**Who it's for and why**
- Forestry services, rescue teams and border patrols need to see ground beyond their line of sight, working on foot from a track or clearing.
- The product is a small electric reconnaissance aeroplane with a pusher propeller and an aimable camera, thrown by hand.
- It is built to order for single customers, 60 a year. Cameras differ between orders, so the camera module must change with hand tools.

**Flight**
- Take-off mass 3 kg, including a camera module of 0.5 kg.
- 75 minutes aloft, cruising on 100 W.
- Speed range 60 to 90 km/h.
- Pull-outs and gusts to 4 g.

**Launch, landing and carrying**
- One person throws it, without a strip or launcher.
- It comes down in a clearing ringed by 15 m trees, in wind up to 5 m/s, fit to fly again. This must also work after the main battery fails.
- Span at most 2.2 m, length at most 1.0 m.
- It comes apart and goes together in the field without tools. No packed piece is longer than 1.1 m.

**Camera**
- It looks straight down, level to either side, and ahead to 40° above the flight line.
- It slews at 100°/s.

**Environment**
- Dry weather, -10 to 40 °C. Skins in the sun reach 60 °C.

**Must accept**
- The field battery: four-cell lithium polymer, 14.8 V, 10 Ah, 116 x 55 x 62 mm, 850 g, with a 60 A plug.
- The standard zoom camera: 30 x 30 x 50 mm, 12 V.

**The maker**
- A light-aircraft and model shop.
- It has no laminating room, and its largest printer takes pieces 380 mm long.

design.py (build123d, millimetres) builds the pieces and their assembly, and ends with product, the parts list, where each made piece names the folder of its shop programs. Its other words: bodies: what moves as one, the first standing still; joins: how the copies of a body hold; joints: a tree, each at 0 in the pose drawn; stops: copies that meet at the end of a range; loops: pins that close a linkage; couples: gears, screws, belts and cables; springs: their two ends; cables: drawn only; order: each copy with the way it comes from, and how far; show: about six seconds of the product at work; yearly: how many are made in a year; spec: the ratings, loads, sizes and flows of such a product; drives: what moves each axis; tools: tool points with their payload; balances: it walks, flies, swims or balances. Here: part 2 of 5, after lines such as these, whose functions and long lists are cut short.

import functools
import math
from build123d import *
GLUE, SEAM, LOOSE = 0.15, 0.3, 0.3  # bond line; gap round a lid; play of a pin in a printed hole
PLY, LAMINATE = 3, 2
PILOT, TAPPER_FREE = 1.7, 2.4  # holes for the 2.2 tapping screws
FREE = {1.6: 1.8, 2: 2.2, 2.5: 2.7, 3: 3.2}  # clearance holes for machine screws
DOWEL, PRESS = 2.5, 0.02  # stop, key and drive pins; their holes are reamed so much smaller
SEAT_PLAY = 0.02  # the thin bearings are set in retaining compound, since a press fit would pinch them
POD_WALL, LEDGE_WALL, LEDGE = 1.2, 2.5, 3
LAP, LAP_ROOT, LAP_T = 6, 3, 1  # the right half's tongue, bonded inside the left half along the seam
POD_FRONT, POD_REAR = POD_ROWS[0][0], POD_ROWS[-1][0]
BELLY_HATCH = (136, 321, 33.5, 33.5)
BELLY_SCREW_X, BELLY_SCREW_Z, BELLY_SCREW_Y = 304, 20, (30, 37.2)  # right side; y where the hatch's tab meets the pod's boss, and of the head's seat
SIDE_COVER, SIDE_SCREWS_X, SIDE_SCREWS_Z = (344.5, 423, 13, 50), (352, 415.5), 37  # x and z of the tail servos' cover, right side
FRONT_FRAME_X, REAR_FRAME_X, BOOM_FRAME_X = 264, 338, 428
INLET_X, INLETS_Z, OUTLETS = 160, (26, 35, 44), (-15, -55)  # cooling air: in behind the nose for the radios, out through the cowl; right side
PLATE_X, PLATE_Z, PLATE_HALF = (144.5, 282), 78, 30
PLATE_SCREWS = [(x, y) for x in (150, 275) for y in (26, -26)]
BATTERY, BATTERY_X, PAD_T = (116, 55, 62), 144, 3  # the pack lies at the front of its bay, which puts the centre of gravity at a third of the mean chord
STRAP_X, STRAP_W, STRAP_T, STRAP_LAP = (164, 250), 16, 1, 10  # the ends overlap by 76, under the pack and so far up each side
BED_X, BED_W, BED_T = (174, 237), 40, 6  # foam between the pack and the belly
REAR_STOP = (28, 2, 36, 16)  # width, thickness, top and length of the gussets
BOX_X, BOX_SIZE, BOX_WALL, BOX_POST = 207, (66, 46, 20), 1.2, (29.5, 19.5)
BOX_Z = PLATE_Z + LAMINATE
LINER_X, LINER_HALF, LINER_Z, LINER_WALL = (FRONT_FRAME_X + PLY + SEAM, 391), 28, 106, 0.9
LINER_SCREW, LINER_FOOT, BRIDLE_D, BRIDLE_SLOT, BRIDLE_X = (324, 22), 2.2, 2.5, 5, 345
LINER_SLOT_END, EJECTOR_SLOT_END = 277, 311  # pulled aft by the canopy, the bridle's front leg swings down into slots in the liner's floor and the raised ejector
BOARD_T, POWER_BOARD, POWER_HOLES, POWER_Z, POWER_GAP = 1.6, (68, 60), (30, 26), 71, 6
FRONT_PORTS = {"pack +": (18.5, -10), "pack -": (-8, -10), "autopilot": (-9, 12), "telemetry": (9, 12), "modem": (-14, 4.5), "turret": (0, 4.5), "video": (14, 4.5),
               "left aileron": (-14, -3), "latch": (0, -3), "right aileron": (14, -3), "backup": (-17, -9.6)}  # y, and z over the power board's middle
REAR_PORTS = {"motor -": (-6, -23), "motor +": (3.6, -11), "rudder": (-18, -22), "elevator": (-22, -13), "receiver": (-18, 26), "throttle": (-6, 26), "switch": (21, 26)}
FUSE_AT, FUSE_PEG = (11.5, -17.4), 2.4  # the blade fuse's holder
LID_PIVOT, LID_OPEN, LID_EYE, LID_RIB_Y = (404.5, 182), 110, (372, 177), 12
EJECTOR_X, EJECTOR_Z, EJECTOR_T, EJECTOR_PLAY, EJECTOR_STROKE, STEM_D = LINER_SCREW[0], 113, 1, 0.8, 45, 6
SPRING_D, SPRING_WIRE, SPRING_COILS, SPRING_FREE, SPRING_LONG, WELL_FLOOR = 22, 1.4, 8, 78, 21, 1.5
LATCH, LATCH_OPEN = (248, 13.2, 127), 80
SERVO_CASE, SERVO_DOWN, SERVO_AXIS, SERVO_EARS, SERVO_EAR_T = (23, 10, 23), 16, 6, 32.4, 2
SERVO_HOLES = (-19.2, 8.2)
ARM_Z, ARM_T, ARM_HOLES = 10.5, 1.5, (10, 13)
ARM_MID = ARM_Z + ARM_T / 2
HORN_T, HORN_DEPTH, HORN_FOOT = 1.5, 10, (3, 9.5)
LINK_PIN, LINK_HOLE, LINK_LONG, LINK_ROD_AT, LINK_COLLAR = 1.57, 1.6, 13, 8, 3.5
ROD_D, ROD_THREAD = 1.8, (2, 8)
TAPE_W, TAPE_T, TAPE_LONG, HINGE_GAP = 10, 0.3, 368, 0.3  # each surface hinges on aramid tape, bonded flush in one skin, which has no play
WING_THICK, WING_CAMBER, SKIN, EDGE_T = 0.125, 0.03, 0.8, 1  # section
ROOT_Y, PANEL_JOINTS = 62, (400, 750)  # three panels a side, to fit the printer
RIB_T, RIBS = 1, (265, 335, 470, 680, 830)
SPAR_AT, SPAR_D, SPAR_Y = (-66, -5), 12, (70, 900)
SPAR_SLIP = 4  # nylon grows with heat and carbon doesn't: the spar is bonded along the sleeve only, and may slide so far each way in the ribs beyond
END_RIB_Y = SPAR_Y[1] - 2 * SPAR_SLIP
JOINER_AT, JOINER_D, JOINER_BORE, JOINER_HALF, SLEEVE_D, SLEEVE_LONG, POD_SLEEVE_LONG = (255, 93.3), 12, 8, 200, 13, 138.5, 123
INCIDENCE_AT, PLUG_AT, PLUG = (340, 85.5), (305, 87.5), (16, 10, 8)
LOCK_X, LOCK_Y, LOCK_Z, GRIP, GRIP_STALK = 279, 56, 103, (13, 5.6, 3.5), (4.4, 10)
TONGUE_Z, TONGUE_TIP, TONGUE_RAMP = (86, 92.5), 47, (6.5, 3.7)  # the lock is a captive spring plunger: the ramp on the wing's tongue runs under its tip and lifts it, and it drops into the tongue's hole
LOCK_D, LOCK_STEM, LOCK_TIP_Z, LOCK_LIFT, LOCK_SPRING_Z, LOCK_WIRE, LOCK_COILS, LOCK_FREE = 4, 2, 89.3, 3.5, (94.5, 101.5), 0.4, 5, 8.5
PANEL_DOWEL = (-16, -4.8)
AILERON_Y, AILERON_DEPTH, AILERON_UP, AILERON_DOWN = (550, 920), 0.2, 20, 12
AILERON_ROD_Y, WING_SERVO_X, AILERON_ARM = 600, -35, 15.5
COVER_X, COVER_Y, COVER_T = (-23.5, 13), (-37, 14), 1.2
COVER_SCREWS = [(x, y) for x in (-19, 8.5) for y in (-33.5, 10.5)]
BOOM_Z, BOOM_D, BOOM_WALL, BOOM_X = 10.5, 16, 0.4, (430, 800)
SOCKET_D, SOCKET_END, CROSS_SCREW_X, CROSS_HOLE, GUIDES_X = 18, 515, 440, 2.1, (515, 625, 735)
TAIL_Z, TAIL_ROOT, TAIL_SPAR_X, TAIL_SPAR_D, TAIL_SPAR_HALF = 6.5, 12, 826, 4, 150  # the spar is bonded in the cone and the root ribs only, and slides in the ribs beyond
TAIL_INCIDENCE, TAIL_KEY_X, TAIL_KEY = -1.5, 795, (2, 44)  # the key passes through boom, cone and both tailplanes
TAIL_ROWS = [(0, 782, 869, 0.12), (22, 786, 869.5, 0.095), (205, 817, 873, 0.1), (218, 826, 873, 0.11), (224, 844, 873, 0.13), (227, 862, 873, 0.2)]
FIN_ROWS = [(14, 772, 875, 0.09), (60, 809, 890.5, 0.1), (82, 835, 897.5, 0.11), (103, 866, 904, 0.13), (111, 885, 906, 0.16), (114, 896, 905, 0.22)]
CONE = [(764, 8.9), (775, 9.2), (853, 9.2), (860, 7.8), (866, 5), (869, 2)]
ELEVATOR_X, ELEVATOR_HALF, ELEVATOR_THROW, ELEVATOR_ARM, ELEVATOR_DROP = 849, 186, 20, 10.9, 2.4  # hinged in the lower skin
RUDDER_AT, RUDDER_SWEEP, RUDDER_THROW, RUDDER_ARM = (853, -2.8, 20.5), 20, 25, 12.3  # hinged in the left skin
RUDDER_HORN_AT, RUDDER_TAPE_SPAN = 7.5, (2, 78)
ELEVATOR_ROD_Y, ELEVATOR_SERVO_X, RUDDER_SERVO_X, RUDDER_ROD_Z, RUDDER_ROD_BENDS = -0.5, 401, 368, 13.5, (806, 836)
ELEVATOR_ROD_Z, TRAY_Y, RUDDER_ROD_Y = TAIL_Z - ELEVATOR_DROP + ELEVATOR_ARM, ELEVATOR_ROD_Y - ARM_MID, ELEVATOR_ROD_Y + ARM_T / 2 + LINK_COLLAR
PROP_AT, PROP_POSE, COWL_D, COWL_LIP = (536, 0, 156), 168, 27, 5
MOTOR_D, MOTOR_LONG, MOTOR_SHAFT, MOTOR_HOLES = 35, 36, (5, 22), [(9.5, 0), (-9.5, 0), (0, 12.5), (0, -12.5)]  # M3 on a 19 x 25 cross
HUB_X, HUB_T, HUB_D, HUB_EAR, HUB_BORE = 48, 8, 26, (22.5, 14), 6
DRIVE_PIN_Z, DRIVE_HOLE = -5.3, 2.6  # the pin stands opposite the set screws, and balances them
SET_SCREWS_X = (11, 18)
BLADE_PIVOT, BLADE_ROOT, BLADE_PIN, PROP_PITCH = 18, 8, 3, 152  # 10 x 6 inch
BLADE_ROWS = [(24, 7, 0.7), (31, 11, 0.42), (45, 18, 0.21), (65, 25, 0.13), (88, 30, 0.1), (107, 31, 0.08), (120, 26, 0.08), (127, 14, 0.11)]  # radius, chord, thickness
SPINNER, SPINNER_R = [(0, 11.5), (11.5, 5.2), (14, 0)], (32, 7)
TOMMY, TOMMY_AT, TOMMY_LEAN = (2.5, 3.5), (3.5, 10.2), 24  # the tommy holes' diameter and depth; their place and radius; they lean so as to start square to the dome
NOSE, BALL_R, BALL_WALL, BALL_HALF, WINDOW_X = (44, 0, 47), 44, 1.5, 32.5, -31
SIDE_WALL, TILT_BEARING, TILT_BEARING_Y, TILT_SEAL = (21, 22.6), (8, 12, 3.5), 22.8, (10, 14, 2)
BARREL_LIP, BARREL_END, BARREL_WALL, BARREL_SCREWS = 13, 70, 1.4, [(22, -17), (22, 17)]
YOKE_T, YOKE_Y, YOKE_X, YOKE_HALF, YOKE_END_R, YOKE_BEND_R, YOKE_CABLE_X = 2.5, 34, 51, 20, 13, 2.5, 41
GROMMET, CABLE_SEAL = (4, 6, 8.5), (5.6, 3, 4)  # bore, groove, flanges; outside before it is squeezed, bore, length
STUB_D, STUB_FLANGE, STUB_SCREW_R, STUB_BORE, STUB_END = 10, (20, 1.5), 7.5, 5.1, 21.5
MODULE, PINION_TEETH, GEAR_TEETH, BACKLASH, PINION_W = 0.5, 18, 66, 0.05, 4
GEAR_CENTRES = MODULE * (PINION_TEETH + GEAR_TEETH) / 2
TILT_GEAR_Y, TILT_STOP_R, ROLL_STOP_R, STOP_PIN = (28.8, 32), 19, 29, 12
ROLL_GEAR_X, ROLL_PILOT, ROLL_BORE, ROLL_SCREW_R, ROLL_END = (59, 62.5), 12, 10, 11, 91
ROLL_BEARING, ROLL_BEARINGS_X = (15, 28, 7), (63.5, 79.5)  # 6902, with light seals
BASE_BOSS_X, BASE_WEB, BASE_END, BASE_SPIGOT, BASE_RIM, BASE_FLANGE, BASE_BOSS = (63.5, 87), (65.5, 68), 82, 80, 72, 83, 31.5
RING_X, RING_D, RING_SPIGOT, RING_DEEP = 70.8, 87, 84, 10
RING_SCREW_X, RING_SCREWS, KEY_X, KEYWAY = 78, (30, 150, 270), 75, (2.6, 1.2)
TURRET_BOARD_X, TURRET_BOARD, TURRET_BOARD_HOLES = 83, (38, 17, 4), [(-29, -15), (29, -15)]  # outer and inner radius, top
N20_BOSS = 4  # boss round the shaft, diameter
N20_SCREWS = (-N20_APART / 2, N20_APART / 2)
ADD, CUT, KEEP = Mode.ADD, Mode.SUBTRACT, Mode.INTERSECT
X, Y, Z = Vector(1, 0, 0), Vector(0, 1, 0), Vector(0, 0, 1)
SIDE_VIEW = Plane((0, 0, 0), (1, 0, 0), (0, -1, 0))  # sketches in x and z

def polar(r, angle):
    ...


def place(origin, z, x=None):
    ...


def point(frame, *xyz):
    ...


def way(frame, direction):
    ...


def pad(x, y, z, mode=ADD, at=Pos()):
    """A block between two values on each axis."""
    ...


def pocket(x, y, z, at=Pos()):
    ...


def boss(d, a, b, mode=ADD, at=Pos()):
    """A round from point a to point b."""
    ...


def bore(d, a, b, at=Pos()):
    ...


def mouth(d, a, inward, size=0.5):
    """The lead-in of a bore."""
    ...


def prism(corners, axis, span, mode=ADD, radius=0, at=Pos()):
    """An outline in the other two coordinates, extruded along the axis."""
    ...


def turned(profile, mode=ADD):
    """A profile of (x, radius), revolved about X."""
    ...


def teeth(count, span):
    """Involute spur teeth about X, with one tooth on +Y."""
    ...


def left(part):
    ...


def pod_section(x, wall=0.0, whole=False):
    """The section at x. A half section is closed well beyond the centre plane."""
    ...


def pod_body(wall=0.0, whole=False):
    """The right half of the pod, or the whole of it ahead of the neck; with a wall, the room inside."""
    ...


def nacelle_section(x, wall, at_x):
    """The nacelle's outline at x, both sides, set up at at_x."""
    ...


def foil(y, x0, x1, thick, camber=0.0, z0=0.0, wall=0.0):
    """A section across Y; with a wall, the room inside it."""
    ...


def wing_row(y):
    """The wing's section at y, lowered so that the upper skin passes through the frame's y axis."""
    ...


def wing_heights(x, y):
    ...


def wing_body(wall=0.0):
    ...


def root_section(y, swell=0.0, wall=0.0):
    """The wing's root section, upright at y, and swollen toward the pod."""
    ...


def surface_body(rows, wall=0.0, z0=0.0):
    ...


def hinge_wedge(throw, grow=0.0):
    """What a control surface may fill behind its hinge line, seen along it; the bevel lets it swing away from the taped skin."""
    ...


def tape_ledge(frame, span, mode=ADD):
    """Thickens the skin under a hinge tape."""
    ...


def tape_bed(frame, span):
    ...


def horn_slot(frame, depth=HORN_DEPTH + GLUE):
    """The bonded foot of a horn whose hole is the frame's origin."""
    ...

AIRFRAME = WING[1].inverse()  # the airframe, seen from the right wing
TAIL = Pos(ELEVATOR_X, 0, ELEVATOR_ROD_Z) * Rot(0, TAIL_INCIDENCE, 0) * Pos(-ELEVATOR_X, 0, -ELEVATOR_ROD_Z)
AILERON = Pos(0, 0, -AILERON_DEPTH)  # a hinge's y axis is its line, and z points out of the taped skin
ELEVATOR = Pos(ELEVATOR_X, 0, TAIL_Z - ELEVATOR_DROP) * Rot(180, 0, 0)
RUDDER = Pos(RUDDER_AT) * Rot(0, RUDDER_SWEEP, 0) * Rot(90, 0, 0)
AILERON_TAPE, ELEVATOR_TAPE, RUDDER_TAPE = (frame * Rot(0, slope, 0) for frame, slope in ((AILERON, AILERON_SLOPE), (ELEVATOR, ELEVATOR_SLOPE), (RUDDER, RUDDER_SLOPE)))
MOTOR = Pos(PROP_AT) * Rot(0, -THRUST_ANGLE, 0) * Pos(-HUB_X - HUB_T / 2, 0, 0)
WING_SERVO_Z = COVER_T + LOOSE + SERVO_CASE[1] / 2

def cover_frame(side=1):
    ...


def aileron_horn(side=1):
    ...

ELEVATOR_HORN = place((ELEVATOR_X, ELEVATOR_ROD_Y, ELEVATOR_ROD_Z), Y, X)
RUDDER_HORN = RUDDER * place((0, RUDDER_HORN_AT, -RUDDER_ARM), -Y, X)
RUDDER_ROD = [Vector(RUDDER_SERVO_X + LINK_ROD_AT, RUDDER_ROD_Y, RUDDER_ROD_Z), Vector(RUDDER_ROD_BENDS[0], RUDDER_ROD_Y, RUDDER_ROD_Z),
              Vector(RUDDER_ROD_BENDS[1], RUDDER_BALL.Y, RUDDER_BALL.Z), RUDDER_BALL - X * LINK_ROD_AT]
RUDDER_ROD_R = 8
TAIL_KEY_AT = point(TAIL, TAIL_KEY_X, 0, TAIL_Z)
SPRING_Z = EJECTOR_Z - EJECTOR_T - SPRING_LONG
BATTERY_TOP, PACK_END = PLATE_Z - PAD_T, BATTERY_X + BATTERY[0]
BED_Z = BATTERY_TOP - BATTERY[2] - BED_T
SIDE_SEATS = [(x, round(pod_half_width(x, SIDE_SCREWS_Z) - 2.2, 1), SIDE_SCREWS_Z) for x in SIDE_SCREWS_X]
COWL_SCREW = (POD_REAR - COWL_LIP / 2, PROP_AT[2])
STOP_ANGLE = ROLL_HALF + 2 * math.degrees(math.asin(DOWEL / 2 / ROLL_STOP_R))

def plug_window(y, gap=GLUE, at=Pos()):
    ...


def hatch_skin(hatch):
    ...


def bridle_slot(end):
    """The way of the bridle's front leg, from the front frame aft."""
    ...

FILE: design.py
def make_side_cover():
    with BuildPart() as wells:
        for x, y, z in SIDE_SEATS:
            boss(6.6, (x, y - POD_WALL, z), (x, 60, z))
        add(pod_body(POD_WALL / 2, True), mode=KEEP)
    with BuildPart() as cover:
        add(hatch_skin(SIDE_COVER))
        add(wells.part)
        for x, y, z in SIDE_SEATS:
            bore(TAPPER_FREE, (x, 10, z), (x, 60, z))
            bore(4.6, (x, y, z), (x, 60, z))
    return cover.part


def make_battery_hatch():
    """In a landing the pack bears through its foam bed on the deck, and so on the ground. The upstand stops it behind."""
    front, back, (wide, thick, top, gusset) = BELLY_HATCH[0] + LEDGE, PACK_END + 0.5, REAR_STOP
    with BuildPart() as cradle:
        pad(BED_X, (-BED_W / 2, BED_W / 2), (BED_Z - 1, BED_Z))
        for side in (-1, 1):
            pad(BED_X, (side * 6, side * 7), (-1, BED_Z))
            prism([(back, -1), (back + gusset, -1), (back + gusset, 4), (back + thick, top), (back, top)], "y", (side * 3.5, side * 5))
        prism([(back, -1), (back + thick, -1), (back + thick, top), (back + thick / 2, top), (back, top - 3)], "y", (-wide / 2, wide / 2))
        pad((BELLY_SCREW_X - 4.5, BELLY_SCREW_X + 4.5), (BELLY_SCREW_Y[0] - 5, BELLY_SCREW_Y[0]), (-1, BELLY_SCREW_Z + 4.5))  # the thumb screw's tab
        add(pod_body(POD_WALL / 2, True), mode=KEEP)
    with BuildPart() as hatch:
        add(hatch_skin(BELLY_HATCH))
        add(cradle.part)
        prism([(front + 1, 3.1), (front + 9, 3.1), (front + 9, 4.6), (front + 4, 7), (front - 2.5, 7), (front - 2.5, 5.7), (front + 1, 5.7)], "y", (-6, 6))  # tongue
        bore(4, (BELLY_SCREW_X, BELLY_SCREW_Y[0] - 6, BELLY_SCREW_Z), (BELLY_SCREW_X, BELLY_SCREW_Y[0] + 1, BELLY_SCREW_Z))
    return hatch.part


LINER_SCREWS, LINER_SEAT = [(LINER_SCREW[0], side * LINER_SCREW[1]) for side in (1, -1)], LINER_Z - 1


def make_bay_liner():
    """Lifts out, which opens the way to the motor, its controller and the power board."""
    x0, x1 = LINER_X
    with BuildPart() as liner:
        prism([(x0, -LINER_HALF), (x1, -LINER_HALF), (x1, LINER_HALF), (x0, LINER_HALF)], "z", (LINER_Z, 190), radius=4)
        a, b, half = x0 + LINER_WALL, x1 - LINER_WALL, LINER_HALF - LINER_WALL
        prism([(a, -half), (b, -half), (b, half), (a, half)], "z", (LINER_Z + LINER_WALL, 191), CUT, 4 - LINER_WALL)
        add(pod_body(LEDGE_WALL + 0.4, True), mode=KEEP)
        bridle_slot(LINER_SLOT_END)
        bore(5.5, (BRIDLE_X, 0, LINER_Z - 1), (BRIDLE_X, 0, LINER_Z + 2))  # the bridle's rear leg
        pocket((x1 - 2, x1 + 1), (-2.5, 2.5), (LID_EYE[1] - 4, 190))  # the lid's web
        foot = SPRING_Z - WELL_FLOOR
        prism([(-SPRING_D / 2, foot), (SPRING_D / 2, foot), (LINER_SCREW[1] - 3.4, LINER_Z - 5), (LINER_SCREW[1] - 3.4, LINER_Z), (3.4 - LINER_SCREW[1], LINER_Z), (3.4 - LINER_SCREW[1], LINER_Z - 5)],
              "x", (EJECTOR_X - 1.5, EJECTOR_X + 1.5))  # takes the spring's force to the screws
        boss(SPRING_D + 3.4, (EJECTOR_X, 0, foot), (EJECTOR_X, 0, LINER_Z))  # the spring's well
        bore(SPRING_D + 1, (EJECTOR_X, 0, SPRING_Z), (EJECTOR_X, 0, LINER_Z + 2))
        guide = (EJECTOR_X, 0, SPRING_Z + SPRING_LONG - 2)
        boss(STEM_D + 4, (EJECTOR_X, 0, SPRING_Z), guide)
        bore(STEM_D + 0.4, (EJECTOR_X, 0, foot), guide)
        mouth(STEM_D + 0.4, guide, -Z)
        for x, y in LINER_SCREWS:  # sunk, so that the canopy can't catch on them
            boss(7.6, (x, y, LINER_Z - LINER_FOOT), (x, y, LINER_Z + LINER_WALL))
            bore(5, (x, y, LINER_SEAT), (x, y, LINER_Z + 2))
            bore(TAPPER_FREE, (x, y, LINER_Z - 3), (x, y, LINER_Z))
    return liner.part


def make_motor_cowl():
    """The nacelle's end is a piece of its own, to fit the printer"""
    def end(wall):
        r = COWL_D / 2 - wall
        return Wire([Edge.make_three_point_arc(*[point(MOTOR, HUB_X - 1, *polar(r, a + d)) for d in (0, -45, -90)]) for a in (90, 0, -90, -180)])

    with BuildPart() as cowl:
        add(Solid.make_loft([nacelle_section(POD_REAR, 0, POD_REAR), end(0)], ruled=True))
        add(Solid.extrude(Face(nacelle_section(POD_REAR, POD_WALL + SEAM, POD_REAR - COWL_LIP)), X * (COWL_LIP + 0.5)))
        inside = [nacelle_section(POD_REAR, 2 * POD_WALL + SEAM, x) for x in (POD_REAR - COWL_LIP, POD_REAR + 2)]
        add(Solid.make_loft([*inside, end(POD_WALL)], ruled=True), mode=CUT)
        boss(4.6, (COWL_SCREW[0], 14.5, COWL_SCREW[1]), (COWL_SCREW[0], 19.5, COWL_SCREW[1]))
        bore(PILOT, (COWL_SCREW[0], 14, COWL_SCREW[1]), (COWL_SCREW[0], 25, COWL_SCREW[1]))
        for angle in OUTLETS:
            bore(7, (22, *polar(10, angle)), (40, *polar(23, angle)), MOTOR)
    return cowl.part



def frame_blank(x, station, wall=POD_WALL + 0.15):
    """A plywood frame from x aft, cut to the pod's inside at the narrower of its two faces."""
    extrude(Face(pod_section(station, wall, True)).moved(Pos(x - station, 0, 0)), amount=PLY, dir=X)


def window(x, y, z, radius=3):
    prism([(y[0], z[0]), (y[1], z[0]), (y[1], z[1]), (y[0], z[1])], "x", (x - 1, x + PLY + 1), CUT, radius)


SHELF_TENONS = [(-15, -7), (7, 15), (22, 31)]


def make_front_frame():
    x = FRONT_FRAME_X
    with BuildPart() as frame:
        frame_blank(x, x, POD_WALL + 0.2)
        pocket((x, x + PLY), (-60, 60), (-1, 38))
        pocket((x, x + PLY), (-60, 60), (132, 200))
        window(x, (-PLATE_HALF - 1.5, PLATE_HALF + 1.5), (0, 87), 5)
        for y0, y1 in SHELF_TENONS:
            pocket((x, x + PLY), (y0 - GLUE, y1 + GLUE), (LATCH[2] - PLY - GLUE, LATCH[2] + GLUE))
        window(x, (-BRIDLE_SLOT / 2, BRIDLE_SLOT / 2), (102, 140), 2)  # the bridle swings aft in it
        for y in (-36, 36):  # leads
            bore(12, (x, y, 110), (x + PLY, y, 110))
    return frame.part


def make_rear_frame():
    x = REAR_FRAME_X
    with BuildPart() as frame:
        frame_blank(x, x + PLY)
        pocket((x, x + PLY), (-60, 60), (135, 200))
        pocket((x, x + PLY), (-60, 60), (-1, POD_WALL + LAP_T + 3 * GLUE))  # passes over the keel's lap
        pocket((x, x + PLY), (-LINER_HALF - SEAM, LINER_HALF + SEAM), (LINER_Z - GLUE, 200))
        window(x, (-23, 23), (52, 90), 6)
        window(x, (-5, 24), (12, 38), 6)
        pocket((x, x + PLY), (TRAY_Y - PLY - GLUE, TRAY_Y + GLUE), (20 - GLUE, 32 + GLUE))  # tenon of the servo tray
        for y, z, d in ((0, 98, 6), (-27, 28, 14)):  # bridle; cooling air
            bore(d, (x, y, z), (x + PLY, y, z))
        for y, z in POWER_SCREWS:
            bore(FREE[2.5], (x, y, z), (x + PLY, y, z))
    return frame.part


POWER_SCREWS = [(a * POWER_HOLES[0], POWER_Z + b * POWER_HOLES[1]) for a in (-1, 1) for b in (-1, 1)]


def make_boom_frame():
    x = BOOM_FRAME_X
    with BuildPart() as frame:
        frame_blank(x, x + PLY)
        pocket((x, x + PLY), (-60, 60), (56, 200))
        bore(SOCKET_D + 2 * GLUE, (x, 0, BOOM_Z), (x + PLY, 0, BOOM_Z))
        pocket((x, x + PLY), (-6, 6), (-1, BOOM_Z))
        pocket((x, x + PLY), (TRAY_Y - PLY - GLUE, TRAY_Y + GLUE), (30 - GLUE, 42 + GLUE))
    return frame.part


def make_servo_tray():
    x0, x1 = REAR_FRAME_X + PLY + GLUE, BOOM_FRAME_X - GLUE
    with BuildPart() as tray:
        prism([(x0, 14), (x1, 14), (x1, 30), (x1 + PLY, 30), (x1 + PLY, 42), (x1, 42), (418, 60), (418, 114), (393, 114), (393, 102), (376, 102), (376, 50), (364, 38),
               (x0, 38), (x0, 32), (x0 - PLY, 32), (x0 - PLY, 20), (x0, 20)], "y", (TRAY_Y - PLY, TRAY_Y))
        for servo in TAIL_SERVOS:
            servo_window(servo)
        for x in (388, 407):  # lightening
            bore(13, (x, -20, 48), (x, 0, 48))
    return tray.part


TAIL_SERVOS = [place((x, TRAY_Y, z + ARM_HOLES[0]), Y, X) for x, z in ((ELEVATOR_SERVO_X, ELEVATOR_ROD_Z), (RUDDER_SERVO_X, RUDDER_ROD_Z))]
LATCH_SERVO = place(LATCH, Z, -Y)


def servo_window(servo):
    pocket((SERVO_AXIS - SERVO_CASE[0] - LOOSE / 2, SERVO_AXIS + LOOSE / 2), (-SERVO_CASE[1] / 2 - LOOSE, SERVO_CASE[1] / 2 + LOOSE), (-PLY, 0), servo)
    for x in SERVO_HOLES:
        bore(FREE[2], (x, 0, -PLY), (x, 0, 0), servo)


def make_latch_shelf():
    x0, x1 = LATCH[0] - 9, FRONT_FRAME_X - GLUE
    with BuildPart() as shelf:
        prism([(x0, -2), (x1, -17), (x1, 36), (x0, 36)], "z", (LATCH[2] - PLY, LATCH[2]))
        for tenon in SHELF_TENONS:
            pad((x1, x1 + PLY), tenon, (LATCH[2] - PLY, LATCH[2]))
        servo_window(LATCH_SERVO)
    return shelf.part


def make_motor_bulkhead():
    with BuildPart() as nacelle:
        add(pod_body(POD_WALL + GLUE).moved(MOTOR.inverse()))
        pad((LAMINATE, LAMINATE + 3), (-1, 40), (-40, 40), KEEP)
    with BuildPart() as bulkhead:
        extrude(nacelle.faces().sort_by(Axis.X)[0], amount=LAMINATE, dir=-X)
        mirror(about=Plane.XZ)
        bore(10, (0, 0, 0), (LAMINATE, 0, 0))
        for y, z in MOTOR_HOLES:
            bore(FREE[3], (0, y, z), (LAMINATE, y, z))
        for angle in (45, 135, 225, 315):  # cooling air
            bore(7, (0, *polar(13, angle)), (LAMINATE, *polar(13, angle)))
    return bulkhead.part


BOX_SCREWS = [(BOX_X + a * BOX_POST[0], b * BOX_POST[1]) for a in (-1, 1) for b in (-1, 1)]


def make_equipment_plate():
    with BuildPart() as plate:
        with BuildSketch(Plane.XY.offset(PLATE_Z)):
            with Locations((sum(PLATE_X) / 2, 0)):
                RectangleRounded(PLATE_X[1] - PLATE_X[0], 2 * PLATE_HALF, 3)
            with Locations(*[(x, side * PLATE_HALF) for x in STRAP_X for side in (-1, 1)]):
                RectangleRounded(STRAP_W + 3, 2 * PLATE_HALF - BATTERY[1], 1.5, mode=CUT)
            with Locations(*PLATE_SCREWS, *BOX_SCREWS[::3]):
                Circle(TAPPER_FREE / 2, mode=CUT)
            with Locations((BOX_X, 0)):
                RectangleRounded(46, 22, 6, mode=CUT)
        extrude(amount=LAMINATE)
    return plate.part


def make_battery_stop():
    """A frame from wall to wall between the pack and the turret."""
    x = BATTERY_X - PLY
    with BuildPart() as stop:
        frame_blank(x, x)
        pocket((x, x + PLY), (-60, 60), (BOX_Z, 200))
        prism([(-60, -1), (60, -1), (60, 38), (24, 38), (16, 22), (-16, 22), (-24, 38), (-60, 38)], "x", (x, x + PLY), CUT)
    return stop.part


def make_battery_pad():
    with BuildPart() as cushion:
        with BuildSketch():
            RectangleRounded(BATTERY[0] - 10, 30, 4)
        extrude(amount=PAD_T)
    return cushion.part


def make_battery_bed():
    with BuildPart() as bed:
        with BuildSketch():
            RectangleRounded(BED_X[1] - BED_X[0], BED_W, 4)
        extrude(amount=BED_T)
    return bed.part


def make_autopilot_box():
    with BuildPart() as box:
        with BuildSketch():
            RectangleRounded(*BOX_SIZE[:2], 3)
        extrude(amount=BOX_SIZE[2])
        offset(amount=-BOX_WALL, openings=box.faces().sort_by(Axis.Z)[-1])
        with BuildSketch():
            with GridLocations(2 * BOX_POST[0], 2 * BOX_POST[1], 2, 2):
                Circle(2.8)
        extrude(amount=BOX_SIZE[2])
        with GridLocations(2 * BOX_POST[0], 2 * BOX_POST[1], 2, 2):
            Hole(PILOT / 2)
        pocket((-40, 40), (-13, 13), (4, BOX_SIZE[2]))  # leads and hoses leave at both ends
    return box.part


def make_box_lid():
    with BuildPart() as lid:
        with BuildSketch():
            RectangleRounded(*BOX_SIZE[:2], 3)
            with GridLocations(2 * BOX_POST[0], 2 * BOX_POST[1], 2, 2):
                Circle(TAPPER_FREE / 2, mode=CUT)
        extrude(amount=BOX_WALL)
    return lid.part


def make_power_board():
    with BuildPart() as board:
        with BuildSketch():
            RectangleRounded(*POWER_BOARD, 2)
            with GridLocations(2 * POWER_HOLES[0], 2 * POWER_HOLES[1], 2, 2):
                Circle(FREE[2.5] / 2, mode=CUT)
            with Locations(FRONT_PORTS["pack +"], FRONT_PORTS["pack -"], REAR_PORTS["motor +"], REAR_PORTS["motor -"]):
                Circle(1.3, mode=CUT)  # the heavy leads are soldered in
            with Locations(FUSE_AT):
                Circle(FUSE_PEG / 2, mode=CUT)
        extrude(amount=BOARD_T)
    return board.part


# ---------------------------------------------------------------- Wing

def wing_room():
    """The room between the skins, less ribs, bosses and the walls of the aileron's hinge."""
    with BuildPart() as frame:
        for y, t in [*((y, RIB_T) for y in RIBS), *((y, 3 * RIB_T) for y in PANEL_JOINTS), (132, 2), (JOINER_HALF - 3, 2), (END_RIB_Y, 2)]:
            pad((-150, 70), (y - t / 2, y + t / 2), (-30, 20))
        pad((100, 450), (0, ROOT_Y + LAMINATE + 1.5), (50, 130), at=AIRFRAME)
        for y in (AILERON_ROD_Y + v for v in (COVER_Y[0] + 1, COVER_Y[1] - 1)):
            pad((-150, 0), (y - 1.5, y + 1.5), (-30, 20))
        for x, back in ((-108, 0), (-92, 350), (-48, 0), (-33, 0), (-12, 0), (12, 0)):  # lightening holes and the servo lead's way
            for y0, y1 in ((66, 390), (390, 545), (545, 740), (740, 905)):
                middle, half = wing_heights(max(x, wing_row(y1)[1] + 14), y1)
                if y0 >= back and x > wing_row(y1)[1] + 12 and (x < -20 or y1 < 380 or x > 0 and y1 < 550) and not (y0 == 545 and x == -48):
                    bore(round(min(1.15 * half, 10)), (x, y0, round(middle, 1)), (x, y1, round(middle, 1)))
        for x, outward in zip(COVER_X, (-1, 1)):  # walls under the edges of the servo's opening
            pad((x - outward * 0.7, x + outward * 1.5), COVER_Y, (-5, 30), at=cover_frame())
        bore(5, (COVER_X[1] - 2, -20, 6), (COVER_X[1] + 3, -20, 6), cover_frame())  # powder leaves the bay behind it
        for y in AILERON_Y:
            pad((-1.3, 70), (y - 1.8, y + 1.8), (-30, 20))
        nose, top, *_, heel = hinge_wedge(AILERON_DOWN, 1)
        prism([(-1.3, 20), top, nose, heel, (-1.3, -20)], "y", AILERON_Y, at=AILERON)
        tape_ledge(AILERON_TAPE, AILERON_Y)
        pad((0, HORN_FOOT[1] + 2), (AILERON_ROD_Y - 2.5, AILERON_ROD_Y + 2.5), (-30, 20))
        for x, y in COVER_SCREWS:
            boss(5.5, (x, y, -5), (x, y, 30), at=cover_frame())
        for y in PANEL_JOINTS:
            boss(6, (PANEL_DOWEL[0], y - 8, PANEL_DOWEL[1]), (PANEL_DOWEL[0], y + 8, PANEL_DOWEL[1]))
        for y0, y1 in ((ROOT_Y - 2, SPAR_Y[0] + 12), (JOINER_HALF - 14, JOINER_HALF + 3)):  # at both ends of the sleeve, a block hands the joiner's load to the spar
            boss(SPAR_D + 3, (SPAR_AT[0], y0, SPAR_AT[1]), (SPAR_AT[0], y1, SPAR_AT[1]))
            boss(SLEEVE_D + 3.4, (JOINER_AT[0], y0, JOINER_AT[1]), (JOINER_AT[0], y1, JOINER_AT[1]), at=AIRFRAME)
            pad((SPAR_AT[0] - 17, SPAR_AT[0]), (y0 + 1, y1 - 1), (SPAR_AT[1] - 4, SPAR_AT[1] + 3.5))
        boss(7.5, (INCIDENCE_AT[0], ROOT_Y, INCIDENCE_AT[1]), (INCIDENCE_AT[0], ROOT_Y + 20, INCIDENCE_AT[1]), at=AIRFRAME)
    with BuildPart() as room:
        add(wing_body(SKIN))
        add(frame.part, mode=CUT)
    return room.part


@functools.cache
def wing_shell():
    with BuildPart() as wing:
        add(wing_body())
        add(wing_room(), mode=CUT)
        tape_bed(AILERON_TAPE, AILERON_Y)
        bore(SPAR_D + 2 * GLUE, (SPAR_AT[0], SPAR_Y[0], SPAR_AT[1]), (SPAR_AT[0], SPAR_Y[1] + SPAR_SLIP, SPAR_AT[1]))
        for y in PANEL_JOINTS:
            bore(3 + 2 * GLUE, (PANEL_DOWEL[0], y - 6.2, PANEL_DOWEL[1]), (PANEL_DOWEL[0], y + 6.2, PANEL_DOWEL[1]))
    return wing.part


def wing_panel(y0, y1):
    """The length of the wing between two joints, less the aileron."""
    add(wing_shell())
    pad((-150, 70), (y0, y1), (-40, 20), KEEP)
    pocket((-HINGE_GAP, 70), AILERON_Y, (-30, 20))


@functools.cache
def make_root_panel_right():
    with BuildPart() as panel:
        wing_panel(0, PANEL_JOINTS[0])
        face = ROOT_Y + LAMINATE
        pocket((100, 450), (0, face), (50, 130), AIRFRAME)
        prism([(LOCK_X - 6, face + 1), (LOCK_X - 6, TONGUE_TIP + 1.5), (LOCK_X - 4.5, TONGUE_TIP), (LOCK_X + 4.5, TONGUE_TIP), (LOCK_X + 6, TONGUE_TIP + 1.5), (LOCK_X + 6, face + 1)], "z", TONGUE_Z, at=AIRFRAME)
        prism([(TONGUE_TIP, TONGUE_Z[1] - TONGUE_RAMP[1]), (TONGUE_TIP + TONGUE_RAMP[0], TONGUE_Z[1]), (TONGUE_TIP, TONGUE_Z[1])], "x", (LOCK_X - 7, LOCK_X + 7), CUT, at=AIRFRAME)
        bore(LOCK_D + LOOSE, (LOCK_X, LOCK_Y, TONGUE_Z[0]), (LOCK_X, LOCK_Y, TONGUE_Z[1]), AIRFRAME)
        bore(SLEEVE_D + 2 * GLUE, (JOINER_AT[0], ROOT_Y, JOINER_AT[1]), (JOINER_AT[0], ROOT_Y + SLEEVE_LONG, JOINER_AT[1]), AIRFRAME)
        bore(4 + 2 * GLUE, (INCIDENCE_AT[0], ROOT_Y, INCIDENCE_AT[1]), (INCIDENCE_AT[0], ROOT_Y + 18, INCIDENCE_AT[1]), AIRFRAME)
        plug_window((ROOT_Y, face + 3), at=AIRFRAME)
    return panel.part


@functools.cache
def make_middle_panel_right():
    with BuildPart() as panel:
        wing_panel(*PANEL_JOINTS)
        pocket((COVER_X[0] - LOOSE, COVER_X[1] + LOOSE), (COVER_Y[0] - LOOSE, COVER_Y[1] + LOOSE), (-3, COVER_T), cover_frame())
        for x, y in COVER_SCREWS:
            bore(PILOT, (x, y, 0), (x, y, 8), cover_frame())
    return panel.part


@functools.cache
def make_tip_panel_right():
    with BuildPart() as panel:
        wing_panel(PANEL_JOINTS[1], 1010)
    return panel.part


@functools.cache
def make_aileron_right():
    with BuildPart() as aileron:
        add(wing_shell())
        prism(hinge_wedge(AILERON_DOWN), "y", (AILERON_Y[0] + 1, AILERON_Y[1] - 1), KEEP, at=AILERON)
        for y in (*AILERON_Y, PANEL_JOINTS[1], *RIBS[3:], END_RIB_Y):  # powder leaves through the ribs
            z = round(wing_heights(9, y)[0], 1)
            bore(4, (9, y - 2.5, z), (9, y + 2.5, z))
        horn_slot(aileron_horn())
    return aileron.part


@functools.cache
def make_servo_cover_right():
    with BuildPart() as cover:
        pad(COVER_X, COVER_Y, (0, COVER_T))
        for x, outward in zip(SERVO_HOLES, (-1, 1)):
            pad((x - outward * 2, x + outward * 3), (-ARM_MID - 7, -ARM_MID), (COVER_T, WING_SERVO_Z + 3.5))
            bore(PILOT, (x, -ARM_MID - 7, WING_SERVO_Z), (x, -ARM_MID, WING_SERVO_Z))
        pocket((-6.5, 6.5), (-1.5, 1.5), (0, COVER_T))
        for x, y in COVER_SCREWS:
            bore(TAPPER_FREE, (x, y, 0), (x, y, COVER_T))
    return cover.part


def make_root_panel_left():
    return left(make_root_panel_right())


def make_middle_panel_left():
    return left(make_middle_panel_right())


def make_tip_panel_left():
    return left(make_tip_panel_right())


def make_aileron_left():
    return left(make_aileron_right())


def make_servo_cover_left():
    return left(make_servo_cover_right())


def make_root_rib():
    with BuildPart() as rib:
        extrude(Face(root_section(ROOT_Y)), amount=LAMINATE, dir=Y)
        for (x, z), d in ((JOINER_AT, SLEEVE_D + 2 * GLUE), (INCIDENCE_AT, 4 + 2 * GLUE)):
            bore(d, (x, ROOT_Y, z), (x, ROOT_Y + LAMINATE, z))
        pocket((LOCK_X - 6 - LOOSE, LOCK_X + 6 + LOOSE), (ROOT_Y, ROOT_Y + LAMINATE), (TONGUE_Z[0] - LOOSE, TONGUE_Z[1] + LOOSE))
        plug_window((ROOT_Y, ROOT_Y + LAMINATE))
    return rib.part


def tube(d, inside, length):
    """A straight length along Z."""
    with BuildPart() as part:
        with BuildSketch():
            Circle(d / 2)
            if inside:
                Circle(inside / 2, mode=CUT)
        extrude(amount=length)
    return part.part


def make_wing_sleeve():
    return tube(SLEEVE_D, JOINER_D, SLEEVE_LONG)


def make_pod_sleeve():
    return tube(SLEEVE_D, JOINER_D, POD_SLEEVE_LONG)


LOCK_PIN = [(z - LOCK_TIP_Z, r) for z, r in ((LOCK_TIP_Z, 0.8), (LOCK_TIP_Z + 1.2, LOCK_D / 2), (LOCK_SPRING_Z[0], LOCK_D / 2), (LOCK_SPRING_Z[0], 1.45), (LOCK_SPRING_Z[1] - LOCK_LIFT, 1.45),
                                             (LOCK_SPRING_Z[1] - LOCK_LIFT, LOCK_STEM / 2), (LOCK_Z + 7, LOCK_STEM / 2))]

def make_lock_pin():
    with BuildPart() as pin:
        turned([(0, 0), *LOCK_PIN, (LOCK_PIN[-1][0], 0)])
    return pin.part


def make_lock_spring():
    return tube(LOCK_D, LOCK_D - 2 * LOCK_WIRE, LOCK_SPRING_Z[1] - LOCK_SPRING_Z[0])


def make_lock_grip():
    """Pinched fore and aft by its stalk and lifted; it needs no turning."""
    d, high = GRIP_STALK
    with BuildPart() as grip:
        with BuildSketch():
            SlotOverall(*GRIP[:2])
        extrude(amount=GRIP[2])
        fillet(grip.faces().sort_by(Axis.Z)[-1].edges(), 0.5)
        boss(d, (0, 0, 0), (0, 0, high - 2))
        boss(GRIP[1], (0, 0, high - 2), (0, 0, high))
        fillet(grip.edges().sort_by(Axis.Z)[-1], 1)
        bore(LOCK_STEM + GLUE, (0, 0, 0), (0, 0, 7.5))
    return grip.part


def make_horn():
    with BuildPart() as horn:
        with BuildSketch():
            Polygon((-1.6, 1.5), (HORN_FOOT[0], 4.5), (HORN_FOOT[0], HORN_DEPTH), (HORN_FOOT[1], HORN_DEPTH), (HORN_FOOT[1], 4.5), (1.5, -1.6), align=None)
            Circle(2.4)
            Circle(LINK_HOLE / 2, mode=CUT)
        extrude(amount=HORN_T / 2, both=True)
    return horn.part


# ---------------------------------------------------------------- Boom and tail

BOOM_KEY = (TAIL_KEY_AT.Z - BOOM_Z, TAIL_KEY_AT.X - BOOM_X[0])


def make_boom():
    with BuildPart() as boom:
        add(tube(BOOM_D, BOOM_D - 2 * BOOM_WALL, BOOM_X[1] - BOOM_X[0]))
        bore(CROSS_HOLE, (-BOOM_D, 0, CROSS_SCREW_X - BOOM_X[0]), (BOOM_D, 0, CROSS_SCREW_X - BOOM_X[0]))
        bore(CROSS_HOLE, (-BOOM_D, *BOOM_KEY), (BOOM_D, *BOOM_KEY))
    return boom.part


SOCKET_OUT = [(BOOM_FRAME_X, SOCKET_D / 2 - 0.3), (BOOM_FRAME_X + 0.3, SOCKET_D / 2), (POD_REAR, SOCKET_D / 2), (POD_REAR, 10.5), (POD_REAR + 1, 10.5), (SOCKET_END, 8.8)]
SOCKET_IN = [(SOCKET_END, BOOM_D / 2 + 0.35), (SOCKET_END - 0.3, BOOM_D / 2 + 0.05), (BOOM_X[0], BOOM_D / 2 + 0.05), (BOOM_X[0], 7.5), (BOOM_FRAME_X, 7.5)]


def make_boom_socket():
    with BuildPart() as socket:
        turned(SOCKET_OUT + SOCKET_IN)
        bore(CROSS_HOLE, (CROSS_SCREW_X, -BOOM_D, 0), (CROSS_SCREW_X, BOOM_D, 0))
    return socket.part


def make_rod_guide():
    """Four slotted discs on one spine; the boom's screw passes through the first, and so places and clocks them all."""
    d, discs = BOOM_D - 2 * BOOM_WALL - 2 * GLUE, (CROSS_SCREW_X, *GUIDES_X)
    with BuildPart() as guide:
        for x in discs:
            boss(d, (x - 3, 0, 0), (x + 3, 0, 0))
        chamfer(guide.edges().filter_by(GeomType.CIRCLE), 0.4)
        run = (discs[0] - 3, discs[-1] + 3)
        pad((discs[0], discs[-1]), (-1.2, 1.2), (0.7 - d / 2, 2.2 - d / 2))
        pocket(run, (ELEVATOR_ROD_Y - 1.3, ELEVATOR_ROD_Y + 1.3), (ELEVATOR_ROD_Z - BOOM_Z - 1.7, 10))
        pocket(run, (RUDDER_ROD_Y - 2.2, RUDDER_ROD_Y + 1.5), (RUDDER_ROD_Z - BOOM_Z - 2.5, 10))
        bore(4, (discs[1] - 3, 0, -2.2), (run[1], 0, -2.2))
        bore(FREE[2], (CROSS_SCREW_X, -d, 0), (CROSS_SCREW_X, d, 0))
    return guide.part


@functools.cache
def tailplane_body():
    return surface_body([(-y, *row) for y, *row in TAIL_ROWS[:0:-1]] + TAIL_ROWS, z0=TAIL_Z)


@functools.cache
def fin_body(wall=0.0):
    return surface_body([(26, 783, 879, 0.092), *FIN_ROWS[1:4]] if wall else FIN_ROWS, wall).moved(Rot(90, 0, 0))


def fin_room():
    with BuildPart() as room:
        add(fin_body(SKIN))
        pocket((-1.3, 90), (-40, 120), (-20, 20), RUDDER)
        tape_ledge(RUDDER_TAPE, (-40, 120), CUT)
    return room.part


RUDDER_BED, ELEVATOR_BED = (RUDDER_TAPE_SPAN[0] - LOOSE, RUDDER_TAPE_SPAN[1] + LOOSE), (-ELEVATOR_HALF, ELEVATOR_HALF)
RUDDER_SLANT = RUDDER_ROD[2] - RUDDER_ROD[1]
ROD_EXIT = place(RUDDER_ROD[1], X, (0, RUDDER_SLANT.Y, RUDDER_SLANT.Z))


def make_fin():
    """Fin, tail cone and the tailplane's saddle in one, bonded and keyed on the boom. Its socket is a closed ring."""
    with BuildPart() as cone:
        turned([(CONE[0][0], 0), *CONE, (CONE[-1][0], 0)])
    with BuildPart() as blade:
        add(fin_body())
        pocket((-HINGE_GAP, 90), (-30, 120), (-20, 20), RUDDER)
        tape_bed(RUDDER_TAPE, RUDDER_BED)
    with BuildPart() as saddle:
        add(tailplane_body())
        pad((700, 900), (-TAIL_ROOT, TAIL_ROOT), (-10, 30), KEEP)
    with BuildPart() as fin:
        add(cone.part.moved(Pos(0, 0, BOOM_Z)))
        add(blade.part)
        add(saddle.part.moved(TAIL))
        prism([(2, -5), (3.4, -5), (10.7, 14), (2, 14)], "y", (-2.1, 4), at=ROD_EXIT)  # hood over the rudder rod's way out, right side
        add(fin_room(), mode=CUT)
        bore(BOOM_D + 2 * GLUE, (CONE[0][0], 0, BOOM_Z), (BOOM_X[1], 0, BOOM_Z))
        bore(BOOM_D - 0.6, (BOOM_X[1], 0, BOOM_Z), (ELEVATOR_X + 6.5, 0, BOOM_Z))
        prism([(0, -3), (3.1, -3), (11.6, 19), (11.6, 26), (0, 26)], "y", (-1.2, 3.1), CUT, at=ROD_EXIT)
        bore(4, (838, 0, BOOM_Z), (838, 0, 30))  # powder leaves the fin
        pocket((ELEVATOR_X - HINGE_GAP, 900), (-20, 20), (-5, TAIL_Z + 6.2), TAIL)  # the elevator's bar
        pocket((ELEVATOR_X, 900), (ELEVATOR_ROD_Y - 1.9, ELEVATOR_ROD_Y + 1.9), (0, ELEVATOR_ROD_Z + 2.8))  # its horn and clevis
        tape_bed(TAIL * ELEVATOR_TAPE, ELEVATOR_BED)
        for x, d in ((TAIL_SPAR_X, TAIL_SPAR_D), (TAIL_KEY_X, TAIL_KEY[0])):
            bore(d + 2 * GLUE, (x, -20, TAIL_Z), (x, 20, TAIL_Z), TAIL)
    return fin.part


def make_rudder():
    with BuildPart() as rudder:
        add(fin_body())
        prism(hinge_wedge(RUDDER_THROW), "y", (-20, 120), KEEP, at=RUDDER)
        pocket((800, 900), (-20, 20), (0, RUDDER_AT[2]))
        tape_bed(RUDDER_TAPE, RUDDER_BED)
        horn_slot(RUDDER_HORN)
    return rudder.part


def tailplane_room():
    with BuildPart() as room:
        add(surface_body([(5, 783, 869, 0.11), *TAIL_ROWS[1:4]], SKIN, TAIL_Z))
        pocket((ELEVATOR_X - 1.3, 900), (0, 300), (-10, 30))
        tape_ledge(ELEVATOR_TAPE, (-300, 0), CUT)
        pocket((TAIL_KEY_X - 15, TAIL_KEY_X + 3), (0, TAIL_KEY[1] / 2 + 2), (-10, 30))
        for y in (TAIL_ROOT, 80, TAIL_SPAR_HALF - 4):  # ribs round the spar
            pocket((TAIL_SPAR_X - 6, TAIL_SPAR_X + 6), (y - 2, y + 2), (-10, 30))
    return room.part


@functools.cache
def make_tailplane_right():
    with BuildPart() as plane:
        add(tailplane_body())
        pad((700, 900), (TAIL_ROOT, 300), (-10, 30), KEEP)
        add(tailplane_room(), mode=CUT)
        pocket((-HINGE_GAP, 90), ELEVATOR_BED, (-20, 20), ELEVATOR)
        tape_bed(ELEVATOR_TAPE, ELEVATOR_BED)
        bore(TAIL_KEY[0] + 2 * GLUE, (TAIL_KEY_X, 0, TAIL_Z), (TAIL_KEY_X, TAIL_KEY[1] / 2 + 0.5, TAIL_Z))
        bore(TAIL_SPAR_D + 2 * GLUE, (TAIL_SPAR_X, 0, TAIL_Z), (TAIL_SPAR_X, TAIL_SPAR_HALF + 1, TAIL_Z))
    return plane.part


def make_tailplane_left():
    return left(make_tailplane_right())


def make_elevator():
    span = (1 - ELEVATOR_HALF, 0)
    with BuildPart() as room:
        add(surface_body(TAIL_ROWS[1:3], SKIN, TAIL_Z))
        prism(hinge_wedge(ELEVATOR_THROW, 1), "y", ELEVATOR_BED, KEEP, at=ELEVATOR)  # open at the tip, where the powder leaves
        tape_ledge(ELEVATOR_TAPE, ELEVATOR_BED, CUT)
    with BuildPart() as half:
        add(tailplane_body())
        add(room.part, mode=CUT)
        prism(hinge_wedge(ELEVATOR_THROW), "y", span, KEEP, at=ELEVATOR)
        prism([(ELEVATOR_X + 11, -1), (ELEVATOR_X + 11, 9), (880, 16), (880, -1)], "z", (-10, 30), CUT)  # passes under the tail cone
    with BuildPart() as elevator:
        add(half.part)
        mirror(about=Plane.XZ)
        tape_bed(ELEVATOR_TAPE, ELEVATOR_BED)
        horn_slot(ELEVATOR_HORN, 2 * HORN_DEPTH)
    return elevator.part


def pushrod(corners):
    """Wire with a rolled M2 thread at each end."""
    with BuildPart() as rod:
        with BuildLine() as path:
            FilletPolyline(*corners, radius=RUDDER_ROD_R) if len(corners) > 2 else Line(*corners)
        with BuildSketch(Plane(corners[0], z_dir=X)):
            Circle(ROD_D / 2)
        sweep(path=path.line)
        boss(ROD_THREAD[0], corners[0], corners[0] + X * ROD_THREAD[1])
        boss(ROD_THREAD[0], corners[-1], corners[-1] - X * ROD_THREAD[1])
    return rod.part


ELEVATOR_ROD = [Vector(x, ELEVATOR_ROD_Y, ELEVATOR_ROD_Z) for x in (ELEVATOR_SERVO_X + LINK_ROD_AT, ELEVATOR_X - LINK_ROD_AT)]


def make_elevator_rod():
    return pushrod(ELEVATOR_ROD)


def make_rudder_rod():
    return pushrod(RUDDER_ROD)


# ---------------------------------------------------------------- Propeller drive

SHAFT_BORE = (5.5, 24)
SHAFT_OUT = [(SHAFT_BORE[0], 5.7), (SHAFT_BORE[0] + 0.3, 6), (26, 6), (30, 4), (HUB_X - 7, 4), (HUB_X - 3, 7.5), (HUB_X, 7.5), (HUB_X, HUB_BORE / 2 - 0.015), (HUB_X + 7, HUB_BORE / 2 - 0.015)]
SHAFT_RELIEF, SHAFT_END, SPINNER_THREAD = (HUB_X + 7.5, HUB_X + 9, 1.95), HUB_X + 15, (9, 10.6)


def make_propeller_shaft():
    a, b, r = SHAFT_RELIEF
    with BuildPart() as shaft:
        turned([(SHAFT_BORE[1], 0), (SHAFT_BORE[1], 2.5), (SHAFT_BORE[0], 2.5), *SHAFT_OUT, (a, 2.5), (a, r), (b, r), (b, 2.5), (SHAFT_END - 0.5, 2.5), (SHAFT_END, 2), (SHAFT_END, 0)])
        for x in SET_SCREWS_X:
            bore(3, (x, 0, 0), (x, 0, 7))
        bore(DOWEL - PRESS, (HUB_X - 7, 0, DRIVE_PIN_Z), (HUB_X, 0, DRIVE_PIN_Z))
    return shaft.part


def make_propeller_hub():
    floor, half = BLADE_PIVOT - BLADE_ROOT / 2, BLADE_ROOT / 2 + 0.1
    with BuildPart() as hub:
        with BuildSketch(Plane.YZ) as outline:
            Circle(HUB_D / 2)
            RectangleRounded(2 * HUB_EAR[0], HUB_EAR[1], 1)
            fillet([v for v in outline.vertices() if abs(math.hypot(v.X, v.Y) - HUB_D / 2) < 0.01 and abs(abs(v.Y) - HUB_EAR[1] / 2) < 0.01], 3.5)
            with Locations((floor + 10, 0), (-floor - 10, 0)):
                Rectangle(20, 2 * half, mode=CUT)
            with GridLocations(2 * (floor + 1.1), 2 * (half - 1.1), 2, 2):
                Circle(1.6, mode=CUT)  # lets the blade's square heel seat
            Circle(HUB_BORE / 2, mode=CUT)
            with Locations((0, DRIVE_PIN_Z)):
                Circle(DRIVE_HOLE / 2, mode=CUT)
        extrude(amount=HUB_T)
        for y in (-BLADE_PIVOT, BLADE_PIVOT):
            bore(BLADE_PIN, (HUB_T / 2, y, -10), (HUB_T / 2, y, 10))
    return hub.part


def make_blade():
    """Folds aft about Z. The heel stops it open, the root's back stops it folded."""
    h = BLADE_ROOT / 2
    sections = [foil(r - BLADE_PIVOT, -0.42 * chord, 0.58 * chord, thick, -0.03).moved(Rot(0, 90 - math.degrees(math.atan2(PROP_PITCH, 2 * math.pi * r)), 0)) for r, chord, thick in BLADE_ROWS]
    with BuildPart() as blade:
        prism([(-h, -h), (0, -h), (0.7 * h, -0.7 * h), (h, 0), (h, 7.5), (-h, 7.5)], "z", (-h, h))
        add(Solid.make_loft(sections))
        bore(BLADE_PIN + 0.05, (0, 0, -h), (0, 0, h))
    return blade.part


TOMMY_HOLES = [(point(turn, *TOMMY_AT, 0), way(turn * Rot(0, 0, -TOMMY_LEAN), -Y)) for turn in (Rot(90, 0, 0), Rot(-90, 0, 0))]


def make_spinner():
    """Clamps the hub, and tightens as the propeller turns."""
    with BuildPart() as spinner:
        with BuildSketch():
            with BuildLine():
                Polyline(SPINNER[-1], (SPINNER_THREAD[1], 0), (SPINNER_THREAD[1], 2.1), (SPINNER_THREAD[0], 2.1), (SPINNER_THREAD[0], 2.5), (0, 2.5), SPINNER[0])
                RadiusArc(*SPINNER[:2], SPINNER_R[0])
                RadiusArc(*SPINNER[1:], SPINNER_R[1])
            make_face()
        revolve(axis=Axis.X)
        d, depth = TOMMY
        for at, inward in TOMMY_HOLES:
            bore(d, at - inward, at + inward * depth)
    return spinner.part


# ---------------------------------------------------------------- Turret

RING_JOINT = POD_FRONT - NOSE[0]
RING_END = RING_JOINT + RING_DEEP
RING_OUT = [(RING_X, RING_D / 2), (RING_JOINT, RING_D / 2), (RING_JOINT, RING_SPIGOT / 2), (RING_END - 0.4, RING_SPIGOT / 2), (RING_END, RING_SPIGOT / 2 - 0.4)]
RING_IN = [(RING_END, BASE_SPIGOT / 2), (RING_X + 0.5, BASE_SPIGOT / 2), (RING_X, BASE_SPIGOT / 2 + 0.5)]


def make_nose_ring():
    with BuildPart() as ring:
        turned(RING_OUT + RING_IN)
        pocket((RING_X, RING_END), (-KEYWAY[0] / 2, KEYWAY[0] / 2), (0, BASE_SPIGOT / 2 + KEYWAY[1]))  # keyway
        for angle in RING_SCREWS:
            bore(FREE[3], (RING_SCREW_X, 0, 0), (RING_SCREW_X, *polar(50, angle)))
    return ring.part


BASE_OUT = [(BASE_BOSS_X[0], BASE_BOSS / 2), (BASE_WEB[0], BASE_BOSS / 2), (BASE_WEB[0], BASE_FLANGE / 2), (RING_X, BASE_FLANGE / 2), (RING_X, BASE_SPIGOT / 2 - 0.03),
            (BASE_END - 0.6, BASE_SPIGOT / 2 - 0.03), (BASE_END, BASE_SPIGOT / 2 - 0.63), (BASE_END, BASE_BOSS / 2), (BASE_BOSS_X[1], BASE_BOSS / 2)]
SEAT_R, SHOULDER_X, SHOULDER_R = (ROLL_BEARING[1] + SEAT_PLAY) / 2, (ROLL_BEARINGS_X[0] + ROLL_BEARING[2], ROLL_BEARINGS_X[1]), 13  # the shoulder between the bearings holds the shaft both ways
BASE_IN = [(BASE_BOSS_X[1], SEAT_R + 0.3), (BASE_BOSS_X[1] - 0.3, SEAT_R), (SHOULDER_X[1], SEAT_R), (SHOULDER_X[1], SHOULDER_R), (SHOULDER_X[0], SHOULDER_R), (SHOULDER_X[0], SEAT_R),
           (BASE_BOSS_X[0] + 0.3, SEAT_R), (BASE_BOSS_X[0], SEAT_R + 0.3)]
ROLL_STOPS = [polar(ROLL_STOP_R, side * STOP_ANGLE) for side in (-1, 1)]


def make_turret_base():
    with BuildPart() as base:
        turned(BASE_OUT + BASE_IN)
        turned([(BASE_WEB[1], BASE_BOSS / 2), (BASE_END, BASE_BOSS / 2), (BASE_END, BASE_RIM / 2), (BASE_WEB[1], BASE_RIM / 2)], CUT)
        for d, spots in ((N20_BOSS + 0.1, [(0, GEAR_CENTRES)]), (FREE[1.6], [(y, GEAR_CENTRES) for y in N20_SCREWS]), (DOWEL - PRESS, ROLL_STOPS), (2, TURRET_BOARD_HOLES)):
            for y, z in spots:
                bore(d, (BASE_WEB[0], y, z), (BASE_WEB[1], y, z))
        for angle in RING_SCREWS:
            bore(3, (RING_SCREW_X, *polar(30, angle)), (RING_SCREW_X, *polar(50, angle)))
        bore(DOWEL - PRESS, (KEY_X, 0, 30), (KEY_X, 0, 50))
    return base.part


ROLL_SCREWS = [polar(ROLL_SCREW_R, a) for a in (45, 135, 225, 315)]
YOKE_BACK, CLIP_X, GEAR_R = YOKE_X + YOKE_T, ROLL_BEARINGS_X[1] + ROLL_BEARING[2], MODULE * (GEAR_TEETH + 2) / 2
ROLL_FRONT = [(YOKE_X + 0.2, ROLL_PILOT / 2 - 0.32), (YOKE_X + 0.5, ROLL_PILOT / 2 - 0.02), (YOKE_BACK, ROLL_PILOT / 2 - 0.02), (YOKE_BACK, 13.5), (ROLL_GEAR_X[0], 13.5)]
ROLL_REAR = [(ROLL_GEAR_X[1], 9), (ROLL_BEARINGS_X[0], 9), (ROLL_BEARINGS_X[0], ROLL_BEARING[0] / 2), (ROLL_END - 0.4, ROLL_BEARING[0] / 2), (ROLL_END, ROLL_BEARING[0] / 2 - 0.4)]
CLIP_GROOVE = (14.3, 1.1)  # DIN 471, 15 x 1


def make_roll_shaft():
    with BuildPart() as shaft:
        turned([(ROLL_FRONT[0][0], 0), *ROLL_FRONT, *ROLL_REAR, (ROLL_END, 0)])
        teeth(GEAR_TEETH, ROLL_GEAR_X)
        turned([(CLIP_X, CLIP_GROOVE[0] / 2), (CLIP_X + CLIP_GROOVE[1], CLIP_GROOVE[0] / 2), (CLIP_X + CLIP_GROOVE[1], 9), (CLIP_X, 9)], CUT)
        bore(ROLL_BORE, (YOKE_X, 0, 0), (ROLL_END, 0, 0))
        for y, z in ROLL_SCREWS:
            bore(2.5, (YOKE_BACK, y, z), (ROLL_GEAR_X[1], y, z))
    return shaft.part


STUB_SCREWS = [polar(STUB_SCREW_R, a) for a in (0, 120, 240)]
YOKE_OUT, YOKE_SHOULDER = YOKE_Y + YOKE_T, 16


def yoke_arm():
    """The arm's outline in x and z."""
    with BuildSketch() as arm:
        Circle(YOKE_END_R)
        Polygon((YOKE_SHOULDER, -YOKE_HALF), (YOKE_BACK, -YOKE_HALF), (YOKE_BACK, YOKE_HALF), (YOKE_SHOULDER, YOKE_HALF), polar(YOKE_END_R, 110), polar(YOKE_END_R, 250), align=None)
    return arm.sketch


def make_yoke():
    with BuildPart() as yoke:
        with BuildSketch() as channel:
            Polygon((-20, -YOKE_OUT), (YOKE_BACK, -YOKE_OUT), (YOKE_BACK, YOKE_OUT), (-20, YOKE_OUT), (-20, YOKE_Y), (YOKE_X, YOKE_Y), (YOKE_X, -YOKE_Y), (-20, -YOKE_Y), align=None)
            fillet(channel.vertices().group_by(Axis.X)[-1], YOKE_BEND_R + YOKE_T)
            fillet(channel.vertices().filter_by(lambda v: abs(v.X - YOKE_X) < 0.01), YOKE_BEND_R)
        extrude(amount=YOKE_HALF, both=True)
        with BuildSketch(SIDE_VIEW):
            add(yoke_arm())
        extrude(amount=50, both=True, mode=KEEP)
        bore(STUB_D, (0, -50, 0), (0, 50, 0))
        for d, spots in ((ROLL_PILOT, [(0, 0)]), (FREE[2.5], ROLL_SCREWS), (DOWEL - PRESS, [(ROLL_STOP_R, 0)])):
            for y, z in spots:
                bore(d, (YOKE_X, y, z), (YOKE_BACK, y, z))
        for side, d in ((1, FREE[2]), (-1, 2)):
            for x, z in STUB_SCREWS:
                bore(d, (-x, 0, z), (-x, side * 50, z))
        for x, z in BARREL_SCREWS:
            bore(2, (x, -50, z), (x, 50, z))
        bore(DOWEL - PRESS, (TILT_STOP_R, 0, 0), (TILT_STOP_R, -50, 0))
        bore(GROMMET[1], (YOKE_CABLE_X, 0, 0), (YOKE_CABLE_X, -50, 0))
    return yoke.part


STUB_SEAT = TILT_BEARING_Y + TILT_BEARING[2]
JOURNAL = [(STUB_END, TILT_BEARING[0] / 2 - 0.3), (STUB_END + 0.3, TILT_BEARING[0] / 2), (STUB_SEAT, TILT_BEARING[0] / 2), (STUB_SEAT, 4.5), (STUB_SEAT + 0.5, STUB_D / 2 - 0.01)]
STUB_HEAD = [(YOKE_OUT, STUB_D / 2 - 0.01), (YOKE_OUT, STUB_FLANGE[0] / 2), (YOKE_OUT + STUB_FLANGE[1], STUB_FLANGE[0] / 2)]
STUB_OUT = JOURNAL + STUB_HEAD
CAP_OUT = [(YOKE_Y - 4, STUB_BORE / 2 - 0.5), (YOKE_Y - 3.5, STUB_BORE / 2 - 0.015), (YOKE_Y + 0.2, STUB_BORE / 2 - 0.015), (YOKE_Y + 0.2, STUB_D / 2 - 0.5), (YOKE_Y + 0.7, STUB_D / 2 - 0.01), *STUB_HEAD]
